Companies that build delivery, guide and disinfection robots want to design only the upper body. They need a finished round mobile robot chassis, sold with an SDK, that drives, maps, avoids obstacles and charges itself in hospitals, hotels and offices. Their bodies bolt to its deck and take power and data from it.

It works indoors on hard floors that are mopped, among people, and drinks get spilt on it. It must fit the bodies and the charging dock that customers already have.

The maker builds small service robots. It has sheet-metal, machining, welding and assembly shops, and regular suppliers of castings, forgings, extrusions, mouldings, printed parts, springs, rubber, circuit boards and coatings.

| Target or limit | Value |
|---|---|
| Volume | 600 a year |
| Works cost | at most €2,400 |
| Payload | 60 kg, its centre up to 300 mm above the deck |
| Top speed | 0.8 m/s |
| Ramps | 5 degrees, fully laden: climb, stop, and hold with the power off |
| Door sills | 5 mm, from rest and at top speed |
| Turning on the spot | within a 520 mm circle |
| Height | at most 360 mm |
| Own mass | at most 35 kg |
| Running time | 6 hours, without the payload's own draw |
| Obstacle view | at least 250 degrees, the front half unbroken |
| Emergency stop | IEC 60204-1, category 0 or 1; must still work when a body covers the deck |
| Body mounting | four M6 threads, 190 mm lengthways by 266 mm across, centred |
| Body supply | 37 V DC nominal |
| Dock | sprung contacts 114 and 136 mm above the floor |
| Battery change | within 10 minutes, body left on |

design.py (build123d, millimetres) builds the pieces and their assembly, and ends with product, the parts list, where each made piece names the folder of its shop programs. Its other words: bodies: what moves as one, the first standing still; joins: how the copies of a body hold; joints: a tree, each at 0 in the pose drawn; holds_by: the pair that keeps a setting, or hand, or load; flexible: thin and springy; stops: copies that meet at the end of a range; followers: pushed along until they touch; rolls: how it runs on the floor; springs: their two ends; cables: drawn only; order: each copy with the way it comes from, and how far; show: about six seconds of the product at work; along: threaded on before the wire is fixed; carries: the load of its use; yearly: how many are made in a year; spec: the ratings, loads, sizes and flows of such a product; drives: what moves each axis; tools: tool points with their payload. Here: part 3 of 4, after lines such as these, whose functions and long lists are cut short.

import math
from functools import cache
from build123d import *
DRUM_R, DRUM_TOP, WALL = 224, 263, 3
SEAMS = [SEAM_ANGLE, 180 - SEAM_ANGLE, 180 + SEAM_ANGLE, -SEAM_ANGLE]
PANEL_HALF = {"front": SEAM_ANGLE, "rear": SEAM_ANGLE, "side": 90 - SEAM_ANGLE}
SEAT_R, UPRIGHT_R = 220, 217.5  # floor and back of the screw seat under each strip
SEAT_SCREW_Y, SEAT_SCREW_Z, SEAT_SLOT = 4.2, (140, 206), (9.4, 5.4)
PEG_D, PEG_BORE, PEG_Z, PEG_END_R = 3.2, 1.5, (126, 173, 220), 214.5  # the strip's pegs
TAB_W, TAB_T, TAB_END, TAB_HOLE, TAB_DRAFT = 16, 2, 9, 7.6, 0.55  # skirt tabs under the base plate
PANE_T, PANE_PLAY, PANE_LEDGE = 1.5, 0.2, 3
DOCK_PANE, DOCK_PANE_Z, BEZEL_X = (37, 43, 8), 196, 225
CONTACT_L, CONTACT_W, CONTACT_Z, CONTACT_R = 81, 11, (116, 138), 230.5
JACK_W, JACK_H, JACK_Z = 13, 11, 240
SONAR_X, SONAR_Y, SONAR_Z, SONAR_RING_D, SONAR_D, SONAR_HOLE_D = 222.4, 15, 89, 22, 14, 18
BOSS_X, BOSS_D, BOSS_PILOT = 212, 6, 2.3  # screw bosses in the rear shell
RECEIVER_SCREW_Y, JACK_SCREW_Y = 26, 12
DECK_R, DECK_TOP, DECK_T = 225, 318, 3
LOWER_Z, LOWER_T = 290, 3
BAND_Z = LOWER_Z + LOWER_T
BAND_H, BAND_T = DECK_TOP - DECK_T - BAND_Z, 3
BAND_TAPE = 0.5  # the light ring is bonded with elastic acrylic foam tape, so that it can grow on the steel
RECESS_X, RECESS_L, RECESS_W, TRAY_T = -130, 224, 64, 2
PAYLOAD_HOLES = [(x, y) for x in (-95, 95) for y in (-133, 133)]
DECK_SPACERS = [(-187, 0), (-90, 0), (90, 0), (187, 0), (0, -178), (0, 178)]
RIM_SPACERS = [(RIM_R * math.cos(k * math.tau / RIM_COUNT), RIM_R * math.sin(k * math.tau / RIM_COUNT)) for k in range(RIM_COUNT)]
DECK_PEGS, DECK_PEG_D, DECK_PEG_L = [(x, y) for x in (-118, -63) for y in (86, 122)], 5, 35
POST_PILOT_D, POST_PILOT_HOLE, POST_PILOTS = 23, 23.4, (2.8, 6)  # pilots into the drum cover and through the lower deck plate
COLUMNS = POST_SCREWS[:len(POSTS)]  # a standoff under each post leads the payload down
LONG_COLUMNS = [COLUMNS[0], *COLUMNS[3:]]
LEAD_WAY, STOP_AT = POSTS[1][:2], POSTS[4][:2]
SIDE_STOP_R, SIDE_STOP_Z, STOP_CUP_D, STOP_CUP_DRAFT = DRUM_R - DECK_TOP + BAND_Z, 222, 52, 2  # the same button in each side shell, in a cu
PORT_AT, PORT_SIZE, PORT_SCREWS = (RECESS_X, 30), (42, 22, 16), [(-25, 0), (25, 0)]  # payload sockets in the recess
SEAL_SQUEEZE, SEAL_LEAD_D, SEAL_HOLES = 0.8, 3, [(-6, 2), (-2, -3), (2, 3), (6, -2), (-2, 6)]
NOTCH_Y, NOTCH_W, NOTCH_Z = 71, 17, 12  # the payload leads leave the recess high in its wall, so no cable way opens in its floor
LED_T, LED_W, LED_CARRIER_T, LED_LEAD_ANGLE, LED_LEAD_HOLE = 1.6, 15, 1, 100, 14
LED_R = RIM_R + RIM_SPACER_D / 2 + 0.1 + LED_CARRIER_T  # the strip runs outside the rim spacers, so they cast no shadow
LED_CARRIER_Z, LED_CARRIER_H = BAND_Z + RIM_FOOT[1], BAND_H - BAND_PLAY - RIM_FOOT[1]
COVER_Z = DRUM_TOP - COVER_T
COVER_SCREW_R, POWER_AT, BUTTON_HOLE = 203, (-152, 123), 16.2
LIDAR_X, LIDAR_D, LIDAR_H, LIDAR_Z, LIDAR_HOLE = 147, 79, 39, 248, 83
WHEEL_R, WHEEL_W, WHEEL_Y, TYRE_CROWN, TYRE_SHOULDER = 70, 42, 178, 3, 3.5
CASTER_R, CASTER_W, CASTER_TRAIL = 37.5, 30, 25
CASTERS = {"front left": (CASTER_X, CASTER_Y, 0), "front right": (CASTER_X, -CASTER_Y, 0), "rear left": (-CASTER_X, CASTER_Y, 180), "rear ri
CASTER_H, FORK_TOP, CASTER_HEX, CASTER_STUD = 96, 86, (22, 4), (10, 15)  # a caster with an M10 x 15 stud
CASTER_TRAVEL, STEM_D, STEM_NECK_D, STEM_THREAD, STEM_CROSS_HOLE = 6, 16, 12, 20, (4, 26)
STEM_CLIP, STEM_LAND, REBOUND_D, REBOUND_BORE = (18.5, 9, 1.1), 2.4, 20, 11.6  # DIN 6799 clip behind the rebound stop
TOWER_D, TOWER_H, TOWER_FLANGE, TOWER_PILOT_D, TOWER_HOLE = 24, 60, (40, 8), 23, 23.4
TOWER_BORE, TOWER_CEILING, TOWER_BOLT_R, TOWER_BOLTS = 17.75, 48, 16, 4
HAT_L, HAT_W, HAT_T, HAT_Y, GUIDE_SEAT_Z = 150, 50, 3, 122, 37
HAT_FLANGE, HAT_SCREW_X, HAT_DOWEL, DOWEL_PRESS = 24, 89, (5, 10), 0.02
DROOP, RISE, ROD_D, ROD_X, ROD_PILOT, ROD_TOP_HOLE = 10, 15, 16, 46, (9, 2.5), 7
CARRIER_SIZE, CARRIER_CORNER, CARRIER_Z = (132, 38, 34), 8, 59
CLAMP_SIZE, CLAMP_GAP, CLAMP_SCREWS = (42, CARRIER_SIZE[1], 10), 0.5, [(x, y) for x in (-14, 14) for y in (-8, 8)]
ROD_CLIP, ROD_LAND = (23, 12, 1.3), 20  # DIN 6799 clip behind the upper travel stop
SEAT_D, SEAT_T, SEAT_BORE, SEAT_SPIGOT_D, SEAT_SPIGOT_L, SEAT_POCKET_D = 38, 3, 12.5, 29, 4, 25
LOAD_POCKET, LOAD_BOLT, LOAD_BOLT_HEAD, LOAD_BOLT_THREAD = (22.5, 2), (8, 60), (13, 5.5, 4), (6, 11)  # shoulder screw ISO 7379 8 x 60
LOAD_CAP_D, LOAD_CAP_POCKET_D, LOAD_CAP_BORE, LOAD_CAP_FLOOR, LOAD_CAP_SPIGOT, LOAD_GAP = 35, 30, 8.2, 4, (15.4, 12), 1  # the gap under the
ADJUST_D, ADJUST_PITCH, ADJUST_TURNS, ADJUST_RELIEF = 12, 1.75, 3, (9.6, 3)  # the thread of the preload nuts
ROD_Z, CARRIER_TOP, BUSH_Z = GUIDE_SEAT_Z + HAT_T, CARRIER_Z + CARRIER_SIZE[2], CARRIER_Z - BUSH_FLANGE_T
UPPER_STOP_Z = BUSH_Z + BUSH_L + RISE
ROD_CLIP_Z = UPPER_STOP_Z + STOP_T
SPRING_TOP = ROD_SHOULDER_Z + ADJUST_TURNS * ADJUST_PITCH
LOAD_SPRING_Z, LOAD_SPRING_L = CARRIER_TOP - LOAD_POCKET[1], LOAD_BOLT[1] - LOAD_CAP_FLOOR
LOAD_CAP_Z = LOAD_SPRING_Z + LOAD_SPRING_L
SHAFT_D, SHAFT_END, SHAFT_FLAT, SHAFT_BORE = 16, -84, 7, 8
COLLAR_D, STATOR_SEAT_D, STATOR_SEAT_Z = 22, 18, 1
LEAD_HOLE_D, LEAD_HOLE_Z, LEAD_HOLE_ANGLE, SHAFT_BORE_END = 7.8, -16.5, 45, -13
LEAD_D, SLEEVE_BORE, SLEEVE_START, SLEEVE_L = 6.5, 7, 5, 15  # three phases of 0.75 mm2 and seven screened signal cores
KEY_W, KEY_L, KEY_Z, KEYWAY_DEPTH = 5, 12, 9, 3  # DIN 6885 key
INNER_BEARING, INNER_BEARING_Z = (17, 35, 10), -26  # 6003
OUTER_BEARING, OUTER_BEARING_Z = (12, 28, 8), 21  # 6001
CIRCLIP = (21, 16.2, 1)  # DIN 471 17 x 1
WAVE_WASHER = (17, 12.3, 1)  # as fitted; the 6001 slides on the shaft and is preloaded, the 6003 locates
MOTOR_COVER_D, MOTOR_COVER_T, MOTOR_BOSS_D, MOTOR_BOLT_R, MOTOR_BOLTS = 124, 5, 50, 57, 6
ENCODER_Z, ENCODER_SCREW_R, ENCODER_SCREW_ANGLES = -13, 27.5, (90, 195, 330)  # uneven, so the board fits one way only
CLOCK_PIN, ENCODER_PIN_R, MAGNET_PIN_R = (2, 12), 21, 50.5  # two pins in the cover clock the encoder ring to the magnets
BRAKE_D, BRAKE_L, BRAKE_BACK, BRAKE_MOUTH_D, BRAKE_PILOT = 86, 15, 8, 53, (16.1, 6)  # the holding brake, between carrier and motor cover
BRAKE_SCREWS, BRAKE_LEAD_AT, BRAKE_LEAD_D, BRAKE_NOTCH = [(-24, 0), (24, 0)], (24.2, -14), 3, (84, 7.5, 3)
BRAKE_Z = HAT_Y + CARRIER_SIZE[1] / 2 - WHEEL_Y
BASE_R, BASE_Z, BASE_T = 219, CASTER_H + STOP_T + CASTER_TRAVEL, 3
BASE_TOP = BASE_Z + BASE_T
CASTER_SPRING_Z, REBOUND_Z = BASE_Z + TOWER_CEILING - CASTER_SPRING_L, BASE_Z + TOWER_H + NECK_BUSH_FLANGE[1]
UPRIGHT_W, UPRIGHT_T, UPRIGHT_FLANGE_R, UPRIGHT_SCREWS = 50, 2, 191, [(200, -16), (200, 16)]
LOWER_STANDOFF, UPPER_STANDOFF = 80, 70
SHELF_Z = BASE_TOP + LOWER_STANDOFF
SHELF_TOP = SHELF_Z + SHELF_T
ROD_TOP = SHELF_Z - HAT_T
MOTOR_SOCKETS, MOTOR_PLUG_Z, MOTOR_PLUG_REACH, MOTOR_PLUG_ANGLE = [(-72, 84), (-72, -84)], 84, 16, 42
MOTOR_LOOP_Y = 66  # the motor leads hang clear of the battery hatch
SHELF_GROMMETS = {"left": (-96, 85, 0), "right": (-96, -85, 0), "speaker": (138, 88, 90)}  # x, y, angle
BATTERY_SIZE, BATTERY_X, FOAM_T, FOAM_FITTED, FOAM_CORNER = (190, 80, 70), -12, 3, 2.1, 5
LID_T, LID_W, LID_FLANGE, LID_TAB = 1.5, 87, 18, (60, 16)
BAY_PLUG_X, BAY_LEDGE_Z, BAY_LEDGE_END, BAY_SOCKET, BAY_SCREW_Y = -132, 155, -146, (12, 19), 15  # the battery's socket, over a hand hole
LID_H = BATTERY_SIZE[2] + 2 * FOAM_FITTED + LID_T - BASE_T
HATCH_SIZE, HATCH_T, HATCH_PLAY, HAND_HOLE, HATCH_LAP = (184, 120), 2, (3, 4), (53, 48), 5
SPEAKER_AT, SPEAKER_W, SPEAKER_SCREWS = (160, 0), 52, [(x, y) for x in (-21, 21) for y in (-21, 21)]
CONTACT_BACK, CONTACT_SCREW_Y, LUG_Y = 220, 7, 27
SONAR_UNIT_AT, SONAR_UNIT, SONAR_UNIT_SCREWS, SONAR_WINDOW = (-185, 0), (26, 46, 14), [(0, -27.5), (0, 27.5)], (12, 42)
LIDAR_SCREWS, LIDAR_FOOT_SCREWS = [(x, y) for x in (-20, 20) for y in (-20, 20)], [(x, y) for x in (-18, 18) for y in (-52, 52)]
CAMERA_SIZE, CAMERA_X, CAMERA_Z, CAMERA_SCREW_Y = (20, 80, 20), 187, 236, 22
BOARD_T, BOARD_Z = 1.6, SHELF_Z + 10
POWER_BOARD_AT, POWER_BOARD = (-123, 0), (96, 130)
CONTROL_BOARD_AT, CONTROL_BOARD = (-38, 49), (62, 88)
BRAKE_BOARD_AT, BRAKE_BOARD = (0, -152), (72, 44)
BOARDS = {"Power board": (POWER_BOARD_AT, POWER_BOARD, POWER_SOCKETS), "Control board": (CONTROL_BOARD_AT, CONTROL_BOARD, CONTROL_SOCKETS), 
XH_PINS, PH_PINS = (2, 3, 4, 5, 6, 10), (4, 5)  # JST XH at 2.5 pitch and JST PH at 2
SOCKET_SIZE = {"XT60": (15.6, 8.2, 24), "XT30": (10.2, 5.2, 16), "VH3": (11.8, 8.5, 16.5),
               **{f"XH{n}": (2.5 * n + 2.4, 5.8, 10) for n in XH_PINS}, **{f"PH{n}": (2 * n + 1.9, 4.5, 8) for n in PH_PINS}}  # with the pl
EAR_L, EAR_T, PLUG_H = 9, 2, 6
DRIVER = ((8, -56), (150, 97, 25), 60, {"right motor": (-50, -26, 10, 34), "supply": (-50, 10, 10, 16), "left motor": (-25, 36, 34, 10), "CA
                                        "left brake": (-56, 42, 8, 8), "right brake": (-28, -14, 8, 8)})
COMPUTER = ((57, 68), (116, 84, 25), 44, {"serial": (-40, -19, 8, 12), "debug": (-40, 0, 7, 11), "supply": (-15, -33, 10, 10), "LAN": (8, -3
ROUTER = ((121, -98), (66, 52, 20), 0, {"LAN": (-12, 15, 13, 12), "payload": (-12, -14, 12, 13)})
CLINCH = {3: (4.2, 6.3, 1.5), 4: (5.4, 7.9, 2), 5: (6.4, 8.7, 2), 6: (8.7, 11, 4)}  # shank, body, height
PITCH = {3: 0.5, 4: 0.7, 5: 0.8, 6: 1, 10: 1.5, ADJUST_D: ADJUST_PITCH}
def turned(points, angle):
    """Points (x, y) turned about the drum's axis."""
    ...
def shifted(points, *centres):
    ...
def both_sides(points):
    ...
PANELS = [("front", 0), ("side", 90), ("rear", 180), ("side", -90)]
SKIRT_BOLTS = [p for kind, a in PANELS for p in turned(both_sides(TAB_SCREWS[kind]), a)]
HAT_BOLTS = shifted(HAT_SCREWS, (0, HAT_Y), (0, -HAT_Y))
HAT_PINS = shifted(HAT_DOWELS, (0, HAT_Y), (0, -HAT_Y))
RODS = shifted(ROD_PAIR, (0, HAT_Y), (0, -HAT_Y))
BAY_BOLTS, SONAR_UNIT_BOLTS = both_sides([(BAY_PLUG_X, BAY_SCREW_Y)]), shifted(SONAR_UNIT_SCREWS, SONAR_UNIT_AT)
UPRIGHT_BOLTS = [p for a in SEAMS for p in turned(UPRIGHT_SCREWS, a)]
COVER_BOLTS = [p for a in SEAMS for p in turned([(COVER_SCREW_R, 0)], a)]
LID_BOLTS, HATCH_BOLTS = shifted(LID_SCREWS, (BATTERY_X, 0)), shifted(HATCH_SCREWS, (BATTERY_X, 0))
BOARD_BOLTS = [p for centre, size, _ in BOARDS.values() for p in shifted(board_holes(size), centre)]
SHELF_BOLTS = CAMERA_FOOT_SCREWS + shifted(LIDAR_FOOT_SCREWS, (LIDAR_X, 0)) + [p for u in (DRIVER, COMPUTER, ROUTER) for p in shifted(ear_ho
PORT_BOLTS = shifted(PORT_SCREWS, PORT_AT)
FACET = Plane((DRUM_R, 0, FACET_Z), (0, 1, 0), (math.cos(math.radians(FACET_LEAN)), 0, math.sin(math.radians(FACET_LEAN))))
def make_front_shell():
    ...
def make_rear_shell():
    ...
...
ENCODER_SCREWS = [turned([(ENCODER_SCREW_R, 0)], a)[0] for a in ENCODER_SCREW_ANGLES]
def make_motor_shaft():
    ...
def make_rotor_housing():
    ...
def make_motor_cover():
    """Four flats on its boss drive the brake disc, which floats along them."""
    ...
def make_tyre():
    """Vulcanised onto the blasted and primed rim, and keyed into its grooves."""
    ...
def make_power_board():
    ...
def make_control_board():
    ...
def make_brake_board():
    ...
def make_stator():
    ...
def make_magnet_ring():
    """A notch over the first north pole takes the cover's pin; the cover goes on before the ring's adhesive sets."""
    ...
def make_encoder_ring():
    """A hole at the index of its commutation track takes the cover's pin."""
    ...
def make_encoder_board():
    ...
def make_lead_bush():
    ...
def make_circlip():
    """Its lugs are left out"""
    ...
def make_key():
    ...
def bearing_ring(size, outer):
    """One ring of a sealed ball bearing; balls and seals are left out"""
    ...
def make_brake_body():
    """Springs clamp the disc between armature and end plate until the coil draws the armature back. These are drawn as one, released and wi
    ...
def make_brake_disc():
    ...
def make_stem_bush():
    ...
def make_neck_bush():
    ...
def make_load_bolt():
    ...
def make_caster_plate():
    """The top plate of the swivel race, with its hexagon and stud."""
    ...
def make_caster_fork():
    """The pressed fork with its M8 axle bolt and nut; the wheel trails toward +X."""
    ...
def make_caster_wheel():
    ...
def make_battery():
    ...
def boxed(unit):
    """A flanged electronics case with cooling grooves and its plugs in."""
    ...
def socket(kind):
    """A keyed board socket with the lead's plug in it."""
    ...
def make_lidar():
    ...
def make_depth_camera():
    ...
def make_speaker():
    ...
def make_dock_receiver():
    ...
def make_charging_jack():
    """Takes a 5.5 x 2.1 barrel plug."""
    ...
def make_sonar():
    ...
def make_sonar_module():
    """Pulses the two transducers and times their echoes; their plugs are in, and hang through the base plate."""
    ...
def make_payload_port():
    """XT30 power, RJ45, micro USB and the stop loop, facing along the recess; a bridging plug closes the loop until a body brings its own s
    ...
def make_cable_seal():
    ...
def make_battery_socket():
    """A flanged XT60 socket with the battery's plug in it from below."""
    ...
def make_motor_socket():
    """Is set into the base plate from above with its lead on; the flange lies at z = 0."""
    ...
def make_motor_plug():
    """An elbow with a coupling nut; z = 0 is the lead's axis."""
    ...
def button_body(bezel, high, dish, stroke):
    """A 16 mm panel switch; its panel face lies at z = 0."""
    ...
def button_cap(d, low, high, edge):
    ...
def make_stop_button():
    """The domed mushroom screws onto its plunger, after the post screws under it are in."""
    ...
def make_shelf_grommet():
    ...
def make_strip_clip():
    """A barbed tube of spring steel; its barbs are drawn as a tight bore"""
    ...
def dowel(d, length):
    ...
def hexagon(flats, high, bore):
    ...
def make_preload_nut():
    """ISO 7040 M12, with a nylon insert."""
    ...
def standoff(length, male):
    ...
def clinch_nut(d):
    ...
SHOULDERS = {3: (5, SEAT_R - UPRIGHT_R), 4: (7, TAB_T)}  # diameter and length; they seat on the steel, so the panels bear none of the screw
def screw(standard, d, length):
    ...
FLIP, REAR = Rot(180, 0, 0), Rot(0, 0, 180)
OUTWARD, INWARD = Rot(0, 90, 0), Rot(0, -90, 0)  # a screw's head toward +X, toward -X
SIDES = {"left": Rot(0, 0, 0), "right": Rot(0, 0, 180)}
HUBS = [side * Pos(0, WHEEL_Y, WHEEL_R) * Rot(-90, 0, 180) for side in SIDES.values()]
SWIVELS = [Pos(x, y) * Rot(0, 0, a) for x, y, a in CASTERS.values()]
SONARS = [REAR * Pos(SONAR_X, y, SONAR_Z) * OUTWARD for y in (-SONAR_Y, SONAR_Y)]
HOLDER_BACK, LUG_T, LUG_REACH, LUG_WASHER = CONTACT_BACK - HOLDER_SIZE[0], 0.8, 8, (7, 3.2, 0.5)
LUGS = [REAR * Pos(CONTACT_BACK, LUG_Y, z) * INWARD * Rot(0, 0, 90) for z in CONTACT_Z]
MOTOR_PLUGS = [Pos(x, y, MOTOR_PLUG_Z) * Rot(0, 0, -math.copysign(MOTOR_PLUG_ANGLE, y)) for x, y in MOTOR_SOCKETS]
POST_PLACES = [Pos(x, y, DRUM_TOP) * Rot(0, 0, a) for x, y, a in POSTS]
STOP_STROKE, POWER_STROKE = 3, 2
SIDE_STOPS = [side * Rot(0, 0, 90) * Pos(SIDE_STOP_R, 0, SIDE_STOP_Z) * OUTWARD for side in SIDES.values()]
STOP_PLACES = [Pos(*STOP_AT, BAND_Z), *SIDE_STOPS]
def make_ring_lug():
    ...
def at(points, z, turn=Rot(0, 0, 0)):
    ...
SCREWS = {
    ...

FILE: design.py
    "Spacer screw": ("ISO7380", 4, 10, at(DECK_SPACERS, LOWER_Z, FLIP)),
    "Deck screw": ("ISO10642", 4, 10, at(DECK_SPACERS, DECK_TOP - 0.07)),
    "Rim screw": ("ISO10642", 3, 8, at(RIM_SPACERS, LOWER_Z + 0.04, FLIP) + at(RIM_SPACERS, DECK_TOP - 0.04)),
    "Peg screw": ("ISO10642", 3, 8, at(DECK_PEGS, LOWER_Z + 0.04, FLIP)),
    "Port screw": ("ISO7380", 3, 10, at(PORT_BOLTS, BAND_Z + TRAY_T + EAR_T)),
    "Shell screw": ("shoulder", 3, 7.5, [Rot(0, 0, a + s * PANEL_HALF[kind]) * Pos(SEAT_R, -s * SEAT_SCREW_Y, z) * OUTWARD for kind, a in PANELS for s in (1, -1) for z in SEAT_SCREW_Z]),
    "Skirt screw": ("shoulder", 4, 8, at(SKIRT_BOLTS, BASE_Z - TAB_T, FLIP)),
    "Boss screw": ("TAPPING", 2.9, 9.5, [REAR * Pos(BOSS_X - 2, s * y, z) * INWARD for y, z in ((RECEIVER_SCREW_Y, DOCK_PANE_Z), (JACK_SCREW_Y, JACK_Z)) for s in (1, -1)]),
}
# name: thread, places
NUTS = {
    "Skirt nut": (4, at(SKIRT_BOLTS, BASE_TOP)),
    "Battery nut": (4, at(LID_BOLTS + HATCH_BOLTS, BASE_TOP + LID_T)),
    "Bridge nut": (5, at(HAT_BOLTS, BASE_TOP + HAT_T)),
    "Column nut": (4, at(COLUMNS[1:3], ROD_TOP, FLIP)),
    "Shell nut": (3, [Rot(0, 0, a) * Pos(UPRIGHT_R - UPRIGHT_T, s * SEAT_SCREW_Y, z) * INWARD for a in SEAMS for s in (1, -1) for z in SEAT_SCREW_Z]),
    "Port nut": (3, at(PORT_BOLTS, LOWER_Z, FLIP)),
    "Foot nut": (5, at(UPRIGHT_BOLTS, BASE_TOP + UPRIGHT_T)),
    "Upright nut": (3, at(COVER_BOLTS, COVER_Z - UPRIGHT_T, FLIP)),
    "Shelf nut": (3, at(SHELF_BOLTS, SHELF_Z, FLIP)),
    "Socket nut": (3, at(BAY_BOLTS, BAY_LEDGE_Z, FLIP)),
    "Payload nut": (6, at(PAYLOAD_HOLES, DECK_TOP - DECK_T, FLIP)),
}


def screws(name):
    return [place * screw(*SCREWS[name][:3]) for place in SCREWS[name][3]]


def nuts(name):
    return [place * clinch_nut(NUTS[name][0]) for place in NUTS[name][1]]


def placed(piece, places, shift=Pos(0, 0, 0)):
    return [place * shift * piece for place in places]


def socket_places(kind):
    return [Pos(x + centre[0], y + centre[1], BOARD_Z + BOARD_T) * Rot(0, 0, a)
            for centre, _, sockets in BOARDS.values() for k, x, y, a in sockets.values() if k == kind]


if __name__ == "__main__":
    assembly = Compound(children=[
        Pos(0, 0, BASE_Z) * make_base_plate(),  # Base plate-1
        *placed(make_upright(), [Rot(0, 0, a) for a in SEAMS]),  # Upright
        *placed(standoff(LOWER_STANDOFF, False), at(LONG_COLUMNS, BASE_TOP)),  # Lower standoff
        *placed(standoff(UPPER_STANDOFF, True), at(COLUMNS, SHELF_TOP)),  # Upper standoff
        Pos(0, 0, SHELF_Z) * make_shelf(),  # Shelf-1
        Pos(0, 0, COVER_Z) * make_drum_cover(),  # Drum cover-1
        *placed(make_caster_tower(), at(CASTERS.values(), BASE_Z)),  # Caster tower
        *placed(make_stem_bush(), at(CASTERS.values(), BASE_Z)),  # Stem bush
        *placed(make_neck_bush(), at(CASTERS.values(), BASE_Z + TOWER_H)),  # Neck bush
        *placed(make_caster_spring(), at(CASTERS.values(), CASTER_SPRING_Z)),  # Caster spring
        *placed(make_caster_stem(), at(CASTERS.values(), CASTER_H)),  # Caster stem
        *placed(make_rebound_stop(), at(CASTERS.values(), REBOUND_Z)),  # Rebound stop
        *placed(ring(*STEM_CLIP), at(CASTERS.values(), CASTER_H + STEM_CLIP_Z)),  # Stem clip
        *placed(make_caster_plate(), SWIVELS),  # Caster plate
        *placed(make_caster_fork(), SWIVELS),  # Caster fork
        *placed(make_caster_wheel(), SWIVELS, Pos(CASTER_TRAIL, 0, CASTER_R) * Rot(90, 0, 0)),  # Caster wheel
        *placed(make_guide_seat(), SIDES.values(), Pos(0, HAT_Y, BASE_Z) * FLIP),  # Guide seat
        *placed(make_spring_bridge(), at(both_sides([(0, HAT_Y)]), BASE_TOP)),  # Spring bridge
        *placed(dowel(*HAT_DOWEL), at(HAT_PINS, BASE_Z + (BASE_T - HAT_DOWEL[1]) / 2)),  # Seat dowel
        *placed(make_guide_rod(), at(RODS, ROD_Z)),  # Guide rod
        *placed(make_travel_stop(), at(RODS, ROD_Z) + at(RODS, UPPER_STOP_Z) + at(CASTERS.values(), CASTER_H)),  # Travel stop
        *placed(ring(*ROD_CLIP), at(RODS, ROD_CLIP_Z)),  # Rod clip
        *placed(make_spring(), at(RODS, CARRIER_TOP)),  # Spring
        *placed(make_spring_seat(), at(RODS, SPRING_TOP + SEAT_T, FLIP)),  # Spring seat
        *placed(make_preload_nut(), at(RODS, SPRING_TOP + SEAT_T)),  # Preload nut
        *placed(make_load_spring(), SIDES.values(), Pos(0, HAT_Y, LOAD_SPRING_Z)),  # Load spring
        *placed(make_spring_cap(), SIDES.values(), Pos(0, HAT_Y, LOAD_CAP_Z)),  # Spring cap
        *placed(make_load_bolt(), SIDES.values(), Pos(0, HAT_Y, LOAD_SPRING_Z)),  # Load bolt
        *placed(make_guide_bush(), at(RODS, BUSH_Z)),  # Guide bush
        *placed(make_carrier(), SIDES.values(), Pos(0, HAT_Y, CARRIER_Z)),  # Carrier
        *placed(make_shaft_clamp(), SIDES.values(), Pos(0, HAT_Y, CLAMP_TOP - CLAMP_SIZE[2])),  # Shaft clamp
        *placed(make_motor_shaft(), HUBS),  # Motor shaft
        *placed(ring(LEAD_HOLE_D + 0.2, SLEEVE_BORE, SLEEVE_L), HUBS, Pos(0, 0, LEAD_HOLE_Z) * Rot(LEAD_HOLE_ANGLE, 0, 0) * Pos(0, 0, SLEEVE_START)),  # Lead sleeve
        *placed(make_lead_bush(), HUBS, Pos(0, 0, SHAFT_END)),  # Lead bush
        *placed(make_key(), HUBS, Pos(0, KEYWAY_DEPTH - STATOR_SEAT_D / 2, KEY_Z)),  # Stator key
        *placed(make_stator(), HUBS),  # Stator
        *placed(make_encoder_board(), HUBS, Pos(0, 0, ENCODER_Z)),  # Encoder board
        *placed(make_encoder_ring(), HUBS, Pos(0, 0, ENCODER_RING_Z)),  # Encoder ring
        *placed(dowel(*CLOCK_PIN), [hub * Pos(*p) for hub in HUBS for p in CLOCK_PINS]),  # Clocking pin
        *placed(make_magnet_ring(), HUBS, Pos(0, 0, MAGNET_Z)),  # Magnet ring
        *placed(bearing_ring(INNER_BEARING, False), HUBS, Pos(0, 0, INNER_BEARING_Z)),  # Cover bearing inner ring
        *placed(bearing_ring(INNER_BEARING, True), HUBS, Pos(0, 0, INNER_BEARING_Z)),  # Cover bearing outer ring
        *placed(bearing_ring(OUTER_BEARING, False), HUBS, Pos(0, 0, OUTER_BEARING_Z)),  # Hub bearing inner ring
        *placed(bearing_ring(OUTER_BEARING, True), HUBS, Pos(0, 0, OUTER_BEARING_Z)),  # Hub bearing outer ring
        *placed(ring(*WAVE_WASHER), HUBS, Pos(0, 0, OUTER_BEARING_Z - WAVE_WASHER[2])),  # Wave washer
        *placed(make_circlip(), HUBS, Pos(0, 0, INNER_BEARING_Z - CIRCLIP[2])),  # Circlip
        *placed(make_brake_body(), HUBS),  # Brake body
        *placed(make_brake_disc(), HUBS),  # Brake disc
        *placed(make_rotor_housing(), HUBS),  # Rotor housing
        *placed(make_motor_cover(), HUBS),  # Motor cover
        *placed(make_tyre(), HUBS),  # Tyre
        *placed(make_battery_pad(), [Pos(BATTERY_X, 0, z) for z in (BASE_Z, BASE_TOP + LID_H - LID_T - FOAM_T)]),  # Battery pad
        Pos(BATTERY_X, 0, BASE_Z + FOAM_FITTED) * make_battery(),  # Battery-1
        Pos(BATTERY_X, 0, BASE_Z - HATCH_T) * make_battery_hatch(),  # Battery hatch-1
        Pos(BATTERY_X, 0, BASE_TOP) * make_battery_cover(),  # Battery cover-1
        Pos(BAY_PLUG_X, 0, BAY_LEDGE_Z + LID_T) * make_battery_socket(),  # Battery socket-1
        Pos(*SPEAKER_AT, BASE_TOP) * make_speaker(),  # Speaker-1
        Pos(*SONAR_UNIT_AT, BASE_TOP) * make_sonar_module(),  # Sonar module-1
        REAR * Pos(CONTACT_BACK, 0, BASE_TOP) * make_contact_holder(),  # Contact holder-1
        *placed(make_charging_strip(), [REAR * Pos(CONTACT_BACK, 0, z) for z in CONTACT_Z]),  # Charging strip
        *placed(make_ring_lug(), LUGS),  # Ring lug
        *placed(ring(*LUG_WASHER), LUGS, Pos(0, 0, LUG_T)),  # Lug washer
        *placed(ring(*LUG_WASHER), SCREWS["Contact screw"][3], Pos(0, 0, -LUG_WASHER[2])),  # Contact washer
        *placed(ring(CLINCH[3][0], 3, BOARD_Z - SHELF_Z), at(BOARD_BOLTS, SHELF_Z)),  # Board standoff
        Pos(*POWER_BOARD_AT, BOARD_Z) * make_power_board(),  # Power board-1
        Pos(*CONTROL_BOARD_AT, BOARD_Z) * make_control_board(),  # Control board-1
        Pos(*BRAKE_BOARD_AT, BOARD_Z) * make_brake_board(),  # Brake board-1
        *placed(socket("XT60"), socket_places("XT60")),  # XT60 connector
        *placed(socket("XT30"), socket_places("XT30")),  # XT30 connector
        *placed(socket("XH2"), socket_places("XH2")),  # XH2 connector
        *placed(socket("XH3"), socket_places("XH3")),  # XH3 connector
        *placed(socket("XH4"), socket_places("XH4")),  # XH4 connector
        *placed(socket("XH5"), socket_places("XH5")),  # XH5 connector
        *placed(socket("XH6"), socket_places("XH6")),  # XH6 connector
        *placed(socket("XH10"), socket_places("XH10")),  # XH10 connector
        *placed(socket("PH4"), socket_places("PH4")),  # PH4 connector
        *placed(socket("PH5"), socket_places("PH5")),  # PH5 connector
        *placed(socket("VH3"), socket_places("VH3")),  # VH3 connector
        Pos(*DRIVER[0], SHELF_TOP) * boxed(DRIVER),  # Servo driver-1
        Pos(*COMPUTER[0], SHELF_TOP) * boxed(COMPUTER),  # Navigation computer-1
        Pos(*ROUTER[0], SHELF_TOP) * boxed(ROUTER),  # Router-1
        Pos(LIDAR_X, 0, SHELF_TOP) * make_lidar_bracket(),  # Lidar bracket-1
        Pos(LIDAR_X, 0, LIDAR_Z) * make_lidar(),  # Lidar-1
        Pos(CAMERA_X, 0, SHELF_TOP) * make_camera_bracket(),  # Camera bracket-1
        Pos(CAMERA_X, 0, CAMERA_Z) * make_depth_camera(),  # Depth camera-1
        *placed(make_motor_socket(), at(MOTOR_SOCKETS, BASE_TOP)),  # Motor socket
        *placed(make_motor_plug(), MOTOR_PLUGS),  # Motor plug
        *placed(make_shelf_grommet(), [Pos(x, y, SHELF_Z) * Rot(0, 0, a) for x, y, a in SHELF_GROMMETS.values()]),  # Shelf grommet
        Pos(*POWER_AT, DRUM_TOP) * button_body(24, 4, 3.6, POWER_STROKE),  # Power switch-1
        Pos(*POWER_AT, DRUM_TOP) * button_cap(16, 2.6, 4, 0.3),  # Power button-1
        *placed(button_body(22, 11, 1, STOP_STROKE), STOP_PLACES),  # Stop switch
        *placed(button_cap(10, 14, 22, 0.5), STOP_PLACES),  # Stop plunger
        *placed(make_stop_button(), STOP_PLACES),  # Stop button
        *placed(hexagon(19, 3, 16), at([POWER_AT], COVER_Z, FLIP) + at([STOP_AT], LOWER_Z, FLIP) + at(MOTOR_SOCKETS, BASE_Z, FLIP) + [p * Pos(0, 0, -WALL) * FLIP for p in SIDE_STOPS]),  # Panel nut
        *placed(make_post(), POST_PLACES[1:3]),  # Post
        *placed(make_flush_post(), [POST_PLACES[0], *POST_PLACES[3:]]),  # Flush post
        Pos(*LEAD_WAY, LOWER_Z + POST_PILOTS[1]) * make_cable_seal(),  # Cable seal-1
        Pos(0, 0, LOWER_Z) * make_lower_deck_plate(),  # Lower deck plate-1
        *placed(make_deck_spacer(), at(DECK_SPACERS, BAND_Z)),  # Deck spacer
        *placed(make_rim_spacer(), at(RIM_SPACERS, BAND_Z)),  # Rim spacer
        *placed(make_deck_peg(), at(DECK_PEGS, BAND_Z)),  # Deck peg
        Pos(RECESS_X, 0, BAND_Z) * make_recess_tray(),  # Recess tray-1
        Pos(*PORT_AT, BAND_Z + TRAY_T) * make_payload_port(),  # Payload port-1
        Pos(0, 0, LED_CARRIER_Z) * make_strip_carrier(),  # Strip carrier-1
        Pos(0, 0, BAND_Z + (BAND_H - LED_W) / 2) * ring(2 * (LED_R + LED_T), 2 * LED_R, LED_W),  # LED strip-1
        Pos(0, 0, BAND_Z) * ring(2 * DECK_R, 2 * (DECK_R - BAND_T), BAND_TAPE),  # Ring tape-1
        Pos(0, 0, BAND_Z + BAND_TAPE) * make_light_ring(),  # Light ring-1
        Pos(0, 0, DECK_TOP - DECK_T) * make_deck_plate(),  # Deck plate-1

        Pos(0, 0, 0) * make_front_shell(),  # Front shell-1
        REAR * make_rear_shell(),  # Rear shell-1
        *placed(make_side_shell(), SIDES.values(), Rot(0, 0, 90)),  # Side shell
        Pos(0, 0, 0) * make_front_skirt(),  # Front skirt-1
        REAR * make_rear_skirt(),  # Rear skirt-1
        *placed(make_side_skirt(), SIDES.values(), Rot(0, 0, 90)),  # Side skirt
        *placed(make_strip_clip(), [Rot(0, 0, a) * Pos(UPRIGHT_R, 0, z) * OUTWARD for a in SEAMS for z in PEG_Z]),  # Strip clip
        *placed(make_seam_strip(), [Rot(0, 0, a) for a in SEAMS]),  # Seam strip
        FACET.offset(-PANE_T).location * make_camera_window(),  # Camera window-1
        REAR * Pos(BEZEL_X - PANE_T, 0, DOCK_PANE_Z) * Plane.YZ.location * make_dock_window(),  # Dock window-1
        REAR * Pos(BOSS_X, 0, DOCK_PANE_Z) * make_dock_receiver(),  # Dock receiver-1
        REAR * Pos(BOSS_X, 0, JACK_Z) * make_charging_jack(),  # Charging jack-1
        *placed(make_sonar_sleeve(), SONARS),  # Sonar sleeve
        *placed(make_sonar(), SONARS),  # Sonar
        *screws("Column screw"),  # Column screw
        *screws("Caster screw"),  # Caster screw
        *screws("Upright screw"),  # Upright screw
        *screws("Rod screw"),  # Rod screw
        *screws("Bridge screw"),  # Bridge screw
        *screws("Clamp screw"),  # Clamp screw
        *screws("Bush screw"),  # Bush screw
        *screws("Motor screw"),  # Motor screw
        *screws("Brake screw"),  # Brake screw
        *screws("Encoder screw"),  # Encoder screw
        *screws("Battery cover screw"),  # Battery cover screw
        *screws("Hatch screw"),  # Hatch screw
        *screws("Speaker screw"),  # Speaker screw
        *screws("Module screw"),  # Module screw
        *screws("Socket screw"),  # Socket screw
        *screws("Contact screw"),  # Contact screw
        *screws("Lug screw"),  # Lug screw
        *screws("Holder screw"),  # Holder screw
        *screws("Board screw"),  # Board screw
        *screws("Shelf screw"),  # Shelf screw
        *screws("Lidar screw"),  # Lidar screw
        *screws("Camera screw"),  # Camera screw
        *screws("Cover screw"),  # Cover screw
        *screws("Post screw"),  # Post screw
        *screws("Short post screw"),  # Short post screw
        *screws("Spacer screw"),  # Spacer screw
        *screws("Deck screw"),  # Deck screw
        *screws("Rim screw"),  # Rim screw
        *screws("Peg screw"),  # Peg screw
        *screws("Port screw"),  # Port screw
        *screws("Shell screw"),  # Shell screw
        *screws("Skirt screw"),  # Skirt screw
        *screws("Boss screw"),  # Boss screw
        *nuts("Skirt nut"),  # Skirt nut
        *nuts("Battery nut"),  # Battery nut
        *nuts("Bridge nut"),  # Bridge nut
        *nuts("Column nut"),  # Column nut
        *nuts("Shell nut"),  # Shell nut
        *nuts("Port nut"),  # Port nut
        *nuts("Foot nut"),  # Foot nut
        *nuts("Upright nut"),  # Upright nut
        *nuts("Shelf nut"),  # Shelf nut
        *nuts("Socket nut"),  # Socket nut
        *nuts("Payload nut"),  # Payload nut
    ])


# ================================================================ harness
def way(body, d, *corners):
    """A cable's points through these corners, each rounded to a little over three diameters."""
    corners = [Vector(c) for c in corners]
    ways = [(b - a).normalized() for a, b in zip(corners, corners[1:])]
    points = [(corners[0], ways[0])]
    for corner, before, after in zip(corners[1:], ways, ways[1:]):
        back = 3.3 * d * math.tan(math.radians(before.get_angle(after)) / 2)
        points += [(corner - before * back, before), (corner + after * back, after)]
    return [[body, [round(v, 2) for v in p], [round(v, 3) for v in w]] for p, w in points + [(corners[-1], ways[-1])]]


def cable(d, colour, *corners):
    return {"d": d, "finish": f"{colour} rubber", "through": way("frame", d, *corners)}


def lane(z, *points):
    """Level at z over these points, then down into the plug at the last."""
    return [(p[0], p[1], z) for p in points] + [points[-1]]


def jumper(d, colour, z, start, *points):
    return cable(d, colour, start, *lane(z, start, *points))


def board_plugs(centre, _, sockets):
    return {ref: (centre[0] + x, centre[1] + y, BOARD_Z + BOARD_T + SOCKET_SIZE[kind][2]) for ref, (kind, x, y, _) in sockets.items()}


def plug(unit, name):
    return unit[0][0] + unit[3][name][0], unit[0][1] + unit[3][name][1], SHELF_TOP + unit[1][2] + PLUG_H


def motor_cables(side, hub, elbow):
    """Phases and signals leave through the hollow shaft and hang in a slack bow to their plug; the socket's lead goes on to the driver.
    The brake's lead runs under the carrier and beside that bow into the same plug; its two cores branch off at the driver for the brake output."""
    s, body = (1 if side == "left" else -1), f"{side} carrier"
    inside = lambda *p: (hub * Pos(*p)).position
    terminal = (STATOR_SEAT_Z - LEAD_HOLE_Z) * math.tan(math.radians(LEAD_HOLE_ANGLE))
    low, high = tuple(elbow.position)[:2], SHELF_GROMMETS[side][:2]
    bow, outlet = ((elbow * Pos(x, 0, 0)).position for x in ((s * low[1] - MOTOR_LOOP_Y) / math.sin(math.radians(MOTOR_PLUG_ANGLE)), MOTOR_PLUG_REACH))
    through = (way(body, LEAD_D, inside(0, -terminal, STATOR_SEAT_Z), inside(0, 0.6, LEAD_HOLE_Z), inside(0, 0, SHAFT_END - 4))
               + way("frame", LEAD_D, (-25, s * MOTOR_LOOP_Y, WHEEL_R + 6), bow, outlet))
    encoder = way(body, 1.5, inside(8, -19, ENCODER_Z + BOARD_T), inside(8, -19, STATOR_SEAT_Z))
    under = Vector(0, 0, -(LEAD_D + BRAKE_LEAD_D) / 2)
    brake = (way(body, BRAKE_LEAD_D, inside(*BRAKE_LEAD_AT, BRAKE_Z), inside(*BRAKE_LEAD_AT, BRAKE_Z - CARRIER_SIZE[1]))
             + way("frame", BRAKE_LEAD_D, Vector(-40, s * MOTOR_LOOP_Y, WHEEL_R + 8) + under, bow + under, outlet + under))
    branch = beside(plug(DRIVER, f"{side} motor"), *((-12, 0) if side == "left" else (0, 12)))
    return [{"d": LEAD_D, "finish": "black rubber", "through": through}, {"d": 1.5, "finish": "grey rubber", "through": encoder},
            {"d": BRAKE_LEAD_D, "finish": "black rubber", "through": brake}, jumper(2, "black", 229, branch, plug(DRIVER, f"{side} brake")),
            cable(LEAD_D, "black", (*low, BASE_TOP + 16), (*low, 134), (*high, 174), *lane(247 + 4 * s, high, plug(DRIVER, f"{side} motor")))]


def contact_cable(lug, colour, reach, pin):
    start, out = ((lug * Pos(LUG_REACH, 0, z)).position for z in (8, reach))
    x, y, z = POWER["J3"]
    return cable(2.5, colour, start, out, *lane(228 - pin, tuple(out), (x, y + pin, z)))


def sonar_cable(place):
    tail = (place * Pos(0, 0, -14)).position
    return cable(2.5, "grey", tail, (SONAR_UNIT_AT[0], tail.Y, SONAR_Z), (SONAR_UNIT_AT[0], tail.Y, BASE_TOP - PLUG_H))


def port_cable(hole, z, *points):
    """From the back of the payload port through the tray's notch, down through its hole in the seal, and level at z to its plug."""
    aside, down, high = SEAL_HOLES[hole][0], SEAL_WAYS[hole], BAND_Z + NOTCH_Z + 2
    over_deck = [(RECESS_X + aside, PORT_AT[1] + PORT_SIZE[1] / 2), (RECESS_X + aside, NOTCH_Y - aside), (down[0], NOTCH_Y - aside), down]
    return cable(SEAL_LEAD_D, "black", *[(*p, high) for p in over_deck], *lane(z, down, *points))


def beside(point, dx, dy):
    return point[0] + dx, point[1] + dy, point[2]


POWER, CONTROL, BRAKE = (board_plugs(*board) for board in BOARDS.values())
LED_LEAD = turned([(LED_R, 0), (LED_R - 25, 0)], LED_LEAD_ANGLE)
BAY_FLANGE_Z, SEAL_WAYS, SPEAKER_WAY = BAY_LEDGE_Z + LID_T, shifted(SEAL_HOLES, LEAD_WAY), shifted([(0, 14)], SHELF_GROMMETS["speaker"])[0]


# ================================================================ product
def copies(name, *numbers):
    """Copies of a piece by number; of a screw or nut all of them, if no number is given."""
    return [f"{name}-{k}" for k in numbers or range(1, len({**SCREWS, **NUTS}[name][-1]) + 1)]


def share(name, each, k):
    """The k-th set of so many copies."""
    return copies(name, *range(each * (k - 1) + 1, each * k + 1))


def made(name, material, finish):
    return {name: {"folder": name.lower().replace(" ", "_"), "material": material, "finish": finish}}


def thread(d, start, end, male=False):
    return {"male": male, "d": d, "pitch": PITCH.get(d, 1), "from": list(start), "to": list(end)}


def bought(what, finish, material, grams, *threads):
    return {"bought": what, "finish": finish, "material": material, "grams": grams, **({"threads": list(threads)} if threads else {})}


def put(names, come=(0, 0, 1), travel=40):
    return {"put": [names] if isinstance(names, str) else names, "from": list(come), "travel": travel}


def group(name, first, *steps):
    return {"group": name, "steps": [{"put": [first]}, *steps]}


def radial(angle):
    return (*turned([(1, 0)], angle)[0], 0)


ABOVE, BELOW, AHEAD, BEHIND = (0, 0, 1), (0, 0, -1), (1, 0, 0), (-1, 0, 0)


def caster_steps(k):
    """The tower is screwed down first, with its spring shut in; the stem comes up through it and is clipped."""
    return [
        group(f"tower {k}", f"Caster tower-{k}", put(f"Neck bush-{k}"), put(f"Caster spring-{k}", BELOW, 60), put(f"Stem bush-{k}", BELOW)),
        put(f"@tower {k}"), put(share("Caster screw", TOWER_BOLTS, k), BELOW),
        group(f"caster {k}", f"Caster stem-{k}", put(f"Travel stop-{k + 8}", BELOW), put([f"Caster {part}-{k}" for part in ("plate", "fork", "wheel")], BELOW)),
        put(f"@caster {k}", BELOW, 90), put(f"Rebound stop-{k}"), put(f"Stem clip-{k}", AHEAD if k < 3 else BEHIND),
    ]


def drive_steps(side, k):
    out, inward, slant = (0, 3 - 2 * k, 0), (0, 2 * k - 3, 0), math.radians(LEAD_HOLE_ANGLE)
    return [
        group(f"{side} stator", f"Motor shaft-{k}", put(f"Lead sleeve-{k}", (0, out[1] * math.cos(slant), -math.sin(slant)), 15), put(f"Lead bush-{k}", inward),
              put(f"Stator key-{k}", BELOW), put(f"Stator-{k}", out, 60), put(f"Wave washer-{k}", out), put(f"Encoder board-{k}", inward, 90), put(share("Encoder screw", 3, k), inward)),
        group(f"{side} motor cover", f"Motor cover-{k}", put([f"Cover bearing inner ring-{k}", f"Cover bearing outer ring-{k}"], out), put(share("Clocking pin", 2, k), out), put(f"Encoder ring-{k}", out)),
        group(f"{side} motor", f"Rotor housing-{k}", put(f"Tyre-{k}", out, 70), put([f"Hub bearing inner ring-{k}", f"Hub bearing outer ring-{k}"], inward, 70),
              put(f"Magnet ring-{k}", inward, 60), put(f"@{side} stator", inward, 70), put(f"@{side} motor cover", inward, 90), put(share("Motor screw", MOTOR_BOLTS, k), inward), put(f"Circlip-{k}", inward, 70),
              put([f"Brake body-{k}", f"Brake disc-{k}"], inward, 70)),
        group(f"{side} drive", f"Carrier-{k}", put(share("Guide bush", 2, k), BELOW, 80), put(share("Bush screw", 8, k), BELOW),
              put(f"@{side} motor", BELOW, 120), put(f"Shaft clamp-{k}", BELOW, 80), put(share("Clamp screw", 4, k), ABOVE, 60), put(share("Brake screw", 2, k), inward, 60),
              put(f"Load spring-{k}"), put(f"Spring cap-{k}"), put(f"Load bolt-{k}", ABOVE, 110)),
        group(f"{side} guide", f"Guide seat-{k}", put(share("Guide rod", 2, k), ABOVE, 80), put(share("Travel stop", 2, k), ABOVE, 160), put(f"@{side} drive", ABOVE, 200),
              put(share("Rod screw", 2, k), BELOW), put(share("Travel stop", 2, k + 2), ABOVE, 90), put(share("Rod clip", 2, k), inward),
              put(share("Spring", 2, k), ABOVE, 120), put(share("Spring seat", 2, k)), put(share("Preload nut", 2, k))),
        group(f"{side} bridge", f"Spring bridge-{k}", put(share("Bridge nut", 4, k), ABOVE, 90), put(f"Column nut-{k}", BELOW, 90)),
        put(f"@{side} bridge", ABOVE, 100), put(f"@{side} guide", BELOW, 200), put(share("Bridge screw", 4, k), BELOW), put(share("Rod screw", 2, k + 2)), put(f"Motor plug-{k}", BELOW),
    ]


def shell_steps():
    """The rear shell comes first, so that its leads are plugged in and stowed through the open sides."""
    steps = []
    for k, name in ((2, "@rear shell"), (0, "@front shell"), (1, "@left shell"), (3, "@right shell")):
        kind, angle = PANELS[k]
        steps += [put(name, radial(angle), 120), *(put(share("Shell screw", 2, 2 * k + n), radial(angle + s * PANEL_HALF[kind])) for n, s in ((1, 1), (2, -1)))]
    return steps


def connectors(board):
    """The socket copies on this board."""
    owners, kinds = zip(*((name, s[0]) for name, (_, _, sockets) in BOARDS.items() for s in sockets.values()))
    return [f"{kind} connector-{kinds[:k + 1].count(kind)}" for k, kind in enumerate(kinds) if owners[k] == board]


def bought_screw(standard, d, length):
    if standard == "shoulder":
        across, long = SHOULDERS[d]
        return bought(f"low-head shoulder screw M{d} x {length - long:g}, shoulder {across} x {long:g}", "blackened steel", "steel", d / 2, thread(d, (0, 0, -long), (0, 0, -length), True))
    if standard == "flanged":
        return bought(f"flanged button head screw M{d} x {length}", "blackened steel", "steel", 4, thread(d, (0, 0, 0), (0, 0, -length), True))
    return {"bought": f"{standard} {'' if standard == 'TAPPING' else 'M'}{d}x{length}", "finish": "blackened steel"}


def joined(names, other, how):
    return [[name, other, how] for name in names]


BLACK, WHITE, GREY, ZINC, ANODISED = "#1c1c1e paint", "#f6f6f6 plastic", "#8d979d plastic", "zinc steel", "#29292b anodised"
STEEL, SHEET_AL, BAR_AL = "steel DC01", "aluminium 5052-H32", "aluminium 6061-T6"
CASTER = "3 inch swivel castor with M10 x 15 stud, ball race, ball-bearing polyurethane wheel 75 x 30, 70 kg"
MOTOR = "frameless outer-rotor servo motor 91 x 24, 36 V 150 W, 20 poles, 5 N m rated, 9 N m peak"
HOLDING_BRAKE = "slim spring-applied holding brake 86 x 15, 4 N m, released by 24 V, 2 W held"
ENCODER = "magnetic ring encoder, 1024 lines and a 20-pole commutation track for three Hall sensors, 5 V"
STOP = "emergency stop switch 16 mm, latching, two normally closed contacts, 30 mm mushroom, sealed, 30 V 3 A"
ON_OFF = "latching push switch 16 mm, stainless, 48 V 2 A"
DRIVES = list(zip(SIDES, (1, 2)))

product = {
    "name": "Round mobile robot chassis",
    "yearly": 600,
    "pieces": {
        **made("Base plate", "mild steel S235", BLACK), **made("Upright", STEEL, ZINC), **made("Shelf", SHEET_AL, "aluminium"), **made("Drum cover", SHEET_AL, BLACK),
        **made("Guide seat", STEEL, BLACK), **made("Spring bridge", STEEL, BLACK), **made("Guide rod", "hardened shaft steel", "chrome"),
        **made("Travel stop", "rubber NBR", "black rubber"), **made("Spring", "spring steel", "steel"), **made("Spring seat", BAR_AL, "aluminium"),
        **made("Carrier", BAR_AL, ANODISED), **made("Shaft clamp", "mild steel S235", ZINC),
        **made("Motor shaft", "steel C45", "blackened steel"), **made("Rotor housing", BAR_AL, ANODISED), **made("Motor cover", BAR_AL, ANODISED),
        **made("Tyre", "rubber NR", "black rubber"), **made("Battery pad", "foam", "black foam"), **made("Battery cover", STEEL, ZINC),
        **made("Battery hatch", STEEL, BLACK), **made("Contact holder", "acetal (POM)", "black plastic"), **made("Charging strip", "copper", "copper"),
        **made("Power board", "FR4", "green plastic"), **made("Control board", "FR4", "green plastic"), **made("Brake board", "FR4", "green plastic"),
        **made("Lidar bracket", SHEET_AL, "aluminium"), **made("Camera bracket", SHEET_AL, "aluminium"),
        **made("Post", BAR_AL, ANODISED), **made("Flush post", BAR_AL, ANODISED), **made("Lower deck plate", "structural steel S355", BLACK), **made("Deck plate", STEEL, BLACK),
        **made("Deck spacer", BAR_AL, "aluminium"), **made("Rim spacer", BAR_AL, "aluminium"), **made("Recess tray", "ABS", "black plastic"),
        **made("Deck peg", "steel C45", "blackened steel"), **made("Strip carrier", SHEET_AL, "aluminium"), **made("Light ring", "acrylic", "#aaf2f6 plastic"),
        **made("Front shell", "ABS", WHITE), **made("Rear shell", "ABS", WHITE), **made("Side shell", "ABS", WHITE), **made("Seam strip", "ABS", WHITE),
        **made("Front skirt", "ABS", GREY), **made("Rear skirt", "ABS", GREY), **made("Side skirt", "ABS", GREY),
        **made("Camera window", "acrylic", "#1a1a1c plastic"), **made("Dock window", "acrylic", "#48484a plastic"), **made("Sonar sleeve", "silicone", "white rubber"),
        **made("Caster tower", BAR_AL, "aluminium"), **made("Caster stem", "hardened shaft steel", "chrome"), **made("Caster spring", "spring steel", "steel"),
        **made("Rebound stop", "rubber NBR", "black rubber"), **made("Load spring", "spring steel", "steel"), **made("Spring cap", "acetal (POM)", "black plastic"),
        "Lower standoff": bought("hex standoff M4 x 80, female-female", ZINC, "steel", 32, thread(4, (0, 0, 0), (0, 0, 12)), thread(4, (0, 0, LOWER_STANDOFF), (0, 0, LOWER_STANDOFF - 12))),
        "Upper standoff": bought("hex standoff M4 x 70, male-female", ZINC, "steel", 30, thread(4, (0, 0, 0), (0, 0, -8), True), thread(4, (0, 0, UPPER_STANDOFF), (0, 0, UPPER_STANDOFF - 12))),
        "Strip clip": bought("removable tubular spring clip for a 3.2 stud, 4.8 hole", "blackened steel", "spring steel", 0.2),
        "Board standoff": {"bought": "STANDOFF M3x10"},
        "Guide bush": bought("flanged linear ball bush LMK16LUU, sealed and greased, nickel plated", "nickel", "steel", 185),
        "Preload nut": {"bought": "ISO7040 M12"}, "Rod clip": {"bought": "DIN6799 12"}, "Stem clip": {"bought": "DIN6799 9"},
        "Stem bush": bought("PTFE-lined wrapped plain bush ISO 3547, 16 x 18 x 12", "tin", "PTFE-lined steel", 5),
        "Neck bush": bought("PTFE-lined wrapped flanged plain bush ISO 3547, 12 x 14 x 9", "tin", "PTFE-lined steel", 4),
        "Load bolt": bought("shoulder screw ISO 7379, M6 x 11, shoulder 8 x 60", "blackened steel", "steel", 31, thread(LOAD_BOLT_THREAD[0], (0, 0, 0), (0, 0, -LOAD_BOLT_THREAD[1]), True)),
        "Seat dowel": {"bought": "ISO2338 5x10"}, "Clocking pin": {"bought": "ISO2338 2x12"},
        "Circlip": {**bought("external circlip DIN 471 17 x 1", "blackened steel", "spring steel", 1), "flexible": True},
        "Lug washer": {"bought": "DIN137 M3"}, "Contact washer": {"bought": "ISO7089 M3"},
        "Caster plate": bought(CASTER, BLACK, "steel", 70, thread(CASTER_STUD[0], (0, 0, CASTER_H), (0, 0, CASTER_H + CASTER_STUD[1]), True)),
        "Caster fork": bought(CASTER, "#28282a paint", "steel", 170), "Caster wheel": bought(CASTER, "#2c2c2e plastic", "polyurethane", 110),
        "Stator": bought(MOTOR, "copper", "electrical steel", 980, *(thread(3, (*p, ENCODER_Z + BOARD_T), (*p, ENCODER_Z + BOARD_T + 7)) for p in ENCODER_SCREWS)),
        "Magnet ring": bought(MOTOR, "steel", "steel", 397),
        "Brake body": bought(HOLDING_BRAKE, "blackened steel", "steel", 430, *(thread(4, (*p, BRAKE_Z), (*p, BRAKE_Z + BRAKE_BACK)) for p in BRAKE_SCREWS)),
        "Brake disc": bought(HOLDING_BRAKE, "blackened steel", "steel", 30),
        "Wave washer": bought("bearing preload wave washer 12.3 x 17 x 0.25, 1.6 free", "blackened steel", "spring steel", 0.2),
        "Lead sleeve": bought("silicone cable sleeve 7 x 0.5 x 15", "white rubber", "silicone", 0.1),
        "Lead bush": bought("flanged cable grommet 6.5 x 8", "black rubber", "rubber", 0.5),
        "Stator key": bought("parallel key DIN 6885 A 5 x 5 x 12", "steel", "steel", 2),
        "Encoder board": bought(ENCODER, "green plastic", "FR4", 8), "Encoder ring": bought(ENCODER, "dark grey plastic", "ferrite", 4),
        "Cover bearing inner ring": {"bought": "BEARING 6003"}, "Cover bearing outer ring": {"bought": "BEARING 6003"},
        "Hub bearing inner ring": {"bought": "BEARING 6001"}, "Hub bearing outer ring": {"bought": "BEARING 6001"},
        "Battery": bought("lithium-ion battery pack 10S4P 37 V 10.4 Ah, 20 A, with a protection board that reads its thermistor", "#2a62b8 plastic", "lithium-ion cells", 2200),
        "Speaker": bought("speaker 52 mm, 4 ohm 3 W", "black plastic", "steel", 55),
        "Ring lug": bought("right-angle crimp ring terminal M3", "tin", "copper", 1),
        "XT60 connector": bought("XT60 board socket with plug, 30 A", "yellow plastic", "PA6", 7),
        "XT30 connector": bought("XT30 board socket with plug, 15 A", "yellow plastic", "PA6", 2),
        **{f"XH{n} connector": bought(f"JST XH {n}-pin board socket with plug, 3 A", "white plastic", "PA6", n / 4) for n in XH_PINS},
        **{f"PH{n} connector": bought(f"JST PH {n}-pin board socket with plug, 2 A", "white plastic", "PA6", n / 10) for n in PH_PINS},
        "VH3 connector": bought("JST VH 3-pin board socket with plug, 10 A", "white plastic", "PA6", 2),
        "Battery socket": bought("flanged XT60 panel socket with plug, 30 A", "yellow plastic", "PA6", 10),
        "Motor socket": bought("keyed M16 hybrid panel socket, rear mounted, 3 x 15 A, 7 signal pins and 2 brake pins", "nickel", "brass", 18, thread(16, (0, 0, 0), (0, 0, -13), True)),
        "Motor plug": bought("keyed M16 hybrid elbow plug, 3 x 15 A, 7 signal pins and 2 brake pins", "black plastic", "PA6", 20, thread(16, (0, 0, 11), (0, 0, 17))),
        "Servo driver": bought("two-channel hub servo driver, 24 to 48 V, 15 A a channel, CAN, isolated enable input with quick-stop ramp, two 24 V 1 A brake outputs, 2200 uF behind an inrush limiter", "dark grey paint", "aluminium", 420),
        "Navigation computer": bought("passively cooled navigation computer with 3.3 V serial port and audio amplifier, 12 V 12 W", "aluminium", "aluminium", 300),
        "Router": bought("Wi-Fi router module, 12 V 2 W over its LAN lead", "white plastic", "ABS", 45),
        "Lidar": bought("2D lidar 905 nm, 25 m, 360 degrees, 5 V 2 W", "#141416 plastic", "PC", 200, *(thread(3, (*p, 0), (*p, 8)) for p in LIDAR_SCREWS)),
        "Depth camera": bought("infrared depth camera, USB, 5 V 2 W", "dark grey paint", "aluminium", 60, *(thread(3, (0, y, 0), (8, y, 0)) for y in (-CAMERA_SCREW_Y, CAMERA_SCREW_Y))),
        "Dock receiver": bought("infrared docking receiver module, 3.3 V", "green plastic", "FR4", 9),
        "Charging jack": bought("flanged DC jack 5.5 x 2.1, 48 V 5 A", "light grey plastic", "PBT", 4),
        "Sonar": bought("closed ultrasonic transducer 14 mm, 40 kHz, with lead and plug", "#dcdcdc paint", "aluminium", 4),
        "Sonar module": bought("two-channel ultrasonic ranging module with transformer drivers and echo amplifiers, 5 V 0.2 W", "black plastic", "ABS", 25),
        "Payload port": bought("panel socket block XT30, RJ45, micro USB and 4-pin stop loop with bridging plug", "black plastic", "PBT", 22),
        "LED strip": bought("addressable dotless COB LED strip 15 mm x 1.37 m, 5 V 5 W, self-adhesive", "white plastic", "polyimide", 30),
        "Ring tape": bought(f"clear double-sided foam tape, {BAND_T} x {BAND_TAPE} mm", "clear", "foam", 2),
        "Shelf grommet": bought("oval grommet 44 x 20 for 2 mm sheet", "black rubber", "rubber", 2),
        "Cable seal": bought("slit sealing grommet for five 3 mm cables, 20 mm bore", "black rubber", "rubber", 3),
        "Power switch": bought(ON_OFF, "stainless steel", "stainless steel", 18, thread(16, (0, 0, 0), (0, 0, -10), True)), "Power button": bought(ON_OFF, "stainless steel", "stainless steel", 3),
        "Stop switch": bought(STOP, "black plastic", "PA6", 14, thread(16, (0, 0, 0), (0, 0, -10), True)),
        "Stop plunger": bought(STOP, "black plastic", "PA6", 2, thread(10, (0, 0, 14), (0, 0, 22), True)),
        "Stop button": bought("screw-on red mushroom cap 30 mm for the emergency stop", "#c4161c plastic", "PC", 6, thread(10, (0, 0, 16), (0, 0, 22))),
        "Panel nut": bought("panel nut M16 x 1", "nickel", "brass", 3, thread(16, (0, 0, 0), (0, 0, 3))),
        **{name: bought_screw(standard, d, length) for name, (standard, d, length, _) in SCREWS.items()},
        **{name: {"bought": f"CLINCH M{d}"} for name, (d, _) in NUTS.items()},
    },
    "bodies": {
        "frame": ["Base plate-1"],
        **{f"{side} carrier": [f"{name}-{k}" for name in ("Carrier", "Shaft clamp", "Motor shaft", "Lead sleeve", "Lead bush", "Stator key", "Stator", "Wave washer", "Circlip", "Encoder board", "Cover bearing inner ring", "Hub bearing inner ring", "Brake body", "Load bolt")]
           + share("Brake screw", 2, k) + share("Guide bush", 2, k) + share("Bush screw", 8, k) + share("Clamp screw", 4, k) + share("Encoder screw", 3, k) for side, k in DRIVES},
        **{f"{side} wheel": [f"{name}-{k}" for name in ("Rotor housing", "Tyre", "Magnet ring", "Motor cover", "Encoder ring", "Cover bearing outer ring", "Hub bearing outer ring", "Brake disc")]
           + share("Motor screw", MOTOR_BOLTS, k) + share("Clocking pin", 2, k) for side, k in DRIVES},
        **{f"preload {k}": [f"Preload nut-{k}", f"Spring seat-{k}"] for k in range(1, len(RODS) + 1)},
        **{f"{side} cap": [f"Spring cap-{k}"] for side, k in DRIVES},
        **{f"{name} stem": [f"Caster stem-{k}", f"Caster plate-{k}", f"Travel stop-{k + 8}", f"Rebound stop-{k}", f"Stem clip-{k}"] for k, name in enumerate(CASTERS, 1)},
        **{f"{name} fork": [f"Caster fork-{k}"] for k, name in enumerate(CASTERS, 1)},
        **{f"{name} caster": [f"Caster wheel-{k}"] for k, name in enumerate(CASTERS, 1)},
        "stop button": ["Stop plunger-1", "Stop button-1"], "power button": ["Power button-1"],
        **{f"{side} stop button": [f"Stop plunger-{k + 1}", f"Stop button-{k + 1}"] for side, k in DRIVES},
    },
    "joins": [
        *joined(copies("Skirt nut") + share("Seat dowel", 4, 1), "Base plate-1", "press"),
        *joined(copies("Shelf nut") + share("Board standoff", len(BOARD_BOLTS), 1) + share("Shelf grommet", 3, 1), "Shelf-1", "press"),
        *joined(copies("Socket nut"), "Battery cover-1", "press"), ["Cable seal-1", "Post-1", "press"],
        *joined(copies("Port nut"), "Lower deck plate-1", "press"),
        *joined(copies("Payload nut"), "Deck plate-1", "press"),
        *[j for k in range(1, 5) for j in (
            *joined([f"Upright nut-{k}", *share("Foot nut", 2, k), *share("Shell nut", 4, k), *share("Strip clip", 3, k)], f"Upright-{k}", "press"),
            *joined(share("Strip clip", 3, k), f"Seam strip-{k}", "press"), *joined(copies("Travel stop", k, k + 4), f"Guide rod-{k}", "press"),
            *joined([f"Stem bush-{k}", f"Neck bush-{k}"], f"Caster tower-{k}", "press"), *joined([f"Travel stop-{k + 8}", f"Rebound stop-{k}"], f"Caster stem-{k}", "press"))],
        *[j for k in (1, 2) for j in (
            *joined([*share("Bridge nut", 4, k), f"Column nut-{k}"], f"Spring bridge-{k}", "press"), *joined(share("Clocking pin", 2, k), f"Motor cover-{k}", "press"),
            *joined([f"Stator-{k}", f"Lead sleeve-{k}", f"Lead bush-{k}"], f"Motor shaft-{k}", "press"),
            [f"Cover bearing outer ring-{k}", f"Motor cover-{k}", "press"], [f"Hub bearing outer ring-{k}", f"Rotor housing-{k}", "press"],
            [f"Magnet ring-{k}", f"Rotor housing-{k}", "glue"], [f"Encoder ring-{k}", f"Motor cover-{k}", "glue"], [f"Tyre-{k}", f"Rotor housing-{k}", "overmould"],
            [f"Sonar sleeve-{k}", "Rear skirt-1", "press"], [f"Sonar-{k}", f"Sonar sleeve-{k}", "press"])],
        *[j for board in BOARDS for j in joined(connectors(board), f"{board}-1", "solder")],
        ["Battery pad-1", "Battery hatch-1", "glue"], ["Battery pad-2", "Battery cover-1", "glue"], ["LED strip-1", "Strip carrier-1", "glue"],
        ["Light ring-1", "Ring tape-1", "glue"], ["Ring tape-1", "Lower deck plate-1", "glue"],
        ["Camera window-1", "Front shell-1", "glue"], ["Dock window-1", "Rear shell-1", "glue"],
    ],
    # Below zero a suspension droops, which it can only where the floor falls away.
    "joints": [
        *[j for side, s in zip(SIDES, (1, -1)) for j in (
            {"name": f"{side} suspension", "type": "slide", "on": "frame", "moves": f"{side} carrier", "at": [ROD_X, s * HAT_Y, WHEEL_R], "axis": [0, 0, 1], "range": [-DROOP, RISE]},
            {"name": f"{side} cap", "type": "slide", "on": f"{side} carrier", "moves": f"{side} cap", "at": [0, s * HAT_Y, LOAD_CAP_Z], "axis": [0, 0, -1], "range": [0, RISE - LOAD_GAP]},
            {"name": f"{side} wheel", "type": "hinge", "on": f"{side} carrier", "moves": f"{side} wheel", "at": [0, s * WHEEL_Y, WHEEL_R], "axis": [0, 1, 0]})],
        *[{"name": f"preload {k}", "type": "screw", "on": "frame", "moves": f"preload {k}", "at": [x, y, SPRING_TOP + SEAT_T], "axis": [0, 0, -1], "pitch": ADJUST_PITCH,
           "range": [0, 360 * ADJUST_TURNS], "holds_by": [f"Preload nut-{k}", f"Guide rod-{k}"]} for k, (x, y) in enumerate(RODS, 1)],
        *[j for name, (x, y, _) in CASTERS.items() for j in (
            {"name": f"{name} suspension", "type": "slide", "on": "frame", "moves": f"{name} stem", "at": [x, y, CASTER_SPRING_Z], "axis": [0, 0, 1], "range": [0, CASTER_TRAVEL]},
            {"name": f"{name} swivel", "type": "hinge", "on": f"{name} stem", "moves": f"{name} fork", "at": [x, y, FORK_TOP - 1], "axis": [0, 0, 1]},
            {"name": f"{name} caster", "type": "hinge", "on": f"{name} fork", "moves": f"{name} caster", "at": [x + math.copysign(CASTER_TRAIL, x), y, CASTER_R], "axis": [0, 1, 0]})],
        *[{"name": f"{side} stop", "type": "slide", "on": "frame", "moves": f"{side} stop button", "at": [0, s * SIDE_STOP_R, SIDE_STOP_Z], "axis": [0, -s, 0], "range": [0, STOP_STROKE],
           "holds_by": [f"Stop plunger-{k + 1}", f"Stop switch-{k + 1}"]} for (side, k), s in zip(DRIVES, (1, -1))],
        {"name": "stop", "type": "slide", "on": "frame", "moves": "stop button", "at": [*STOP_AT, BAND_Z], "axis": [0, 0, -1], "range": [0, STOP_STROKE], "holds_by": ["Stop plunger-1", "Stop switch-1"]},
        {"name": "power", "type": "slide", "on": "frame", "moves": "power button", "at": [*POWER_AT, DRUM_TOP], "axis": [0, 0, -1], "range": [0, POWER_STROKE], "holds_by": ["Power button-1", "Power switch-1"]},
    ],
    "followers": [{"joint": f"{side} cap", "between": [f"Spring cap-{k}", f"Spring bridge-{k}"], "toward": -1} for side, k in DRIVES],
    "stops": [stop for side, k in DRIVES for stop in (
        {"joint": f"{side} suspension", "at": -DROOP, "between": [f"Guide bush-{2 * k}", f"Travel stop-{2 * k}"]},
        {"joint": f"{side} suspension", "at": RISE, "between": [f"Guide bush-{2 * k}", f"Travel stop-{2 * k + 4}"]},
        {"joint": f"{side} cap", "at": 0, "between": [f"Spring cap-{k}", f"Load bolt-{k}"]})]
    + [stop for k, name in enumerate(CASTERS, 1) for stop in (
        {"joint": f"{name} suspension", "at": 0, "between": [f"Rebound stop-{k}", f"Neck bush-{k}"]},
        {"joint": f"{name} suspension", "at": CASTER_TRAVEL, "between": [f"Travel stop-{k + 8}", f"Caster tower-{k}"]})]
    + [{"joint": f"preload {k}", "at": 360 * ADJUST_TURNS, "between": [f"Spring seat-{k}", f"Guide rod-{k}"]} for k in range(1, len(RODS) + 1)],
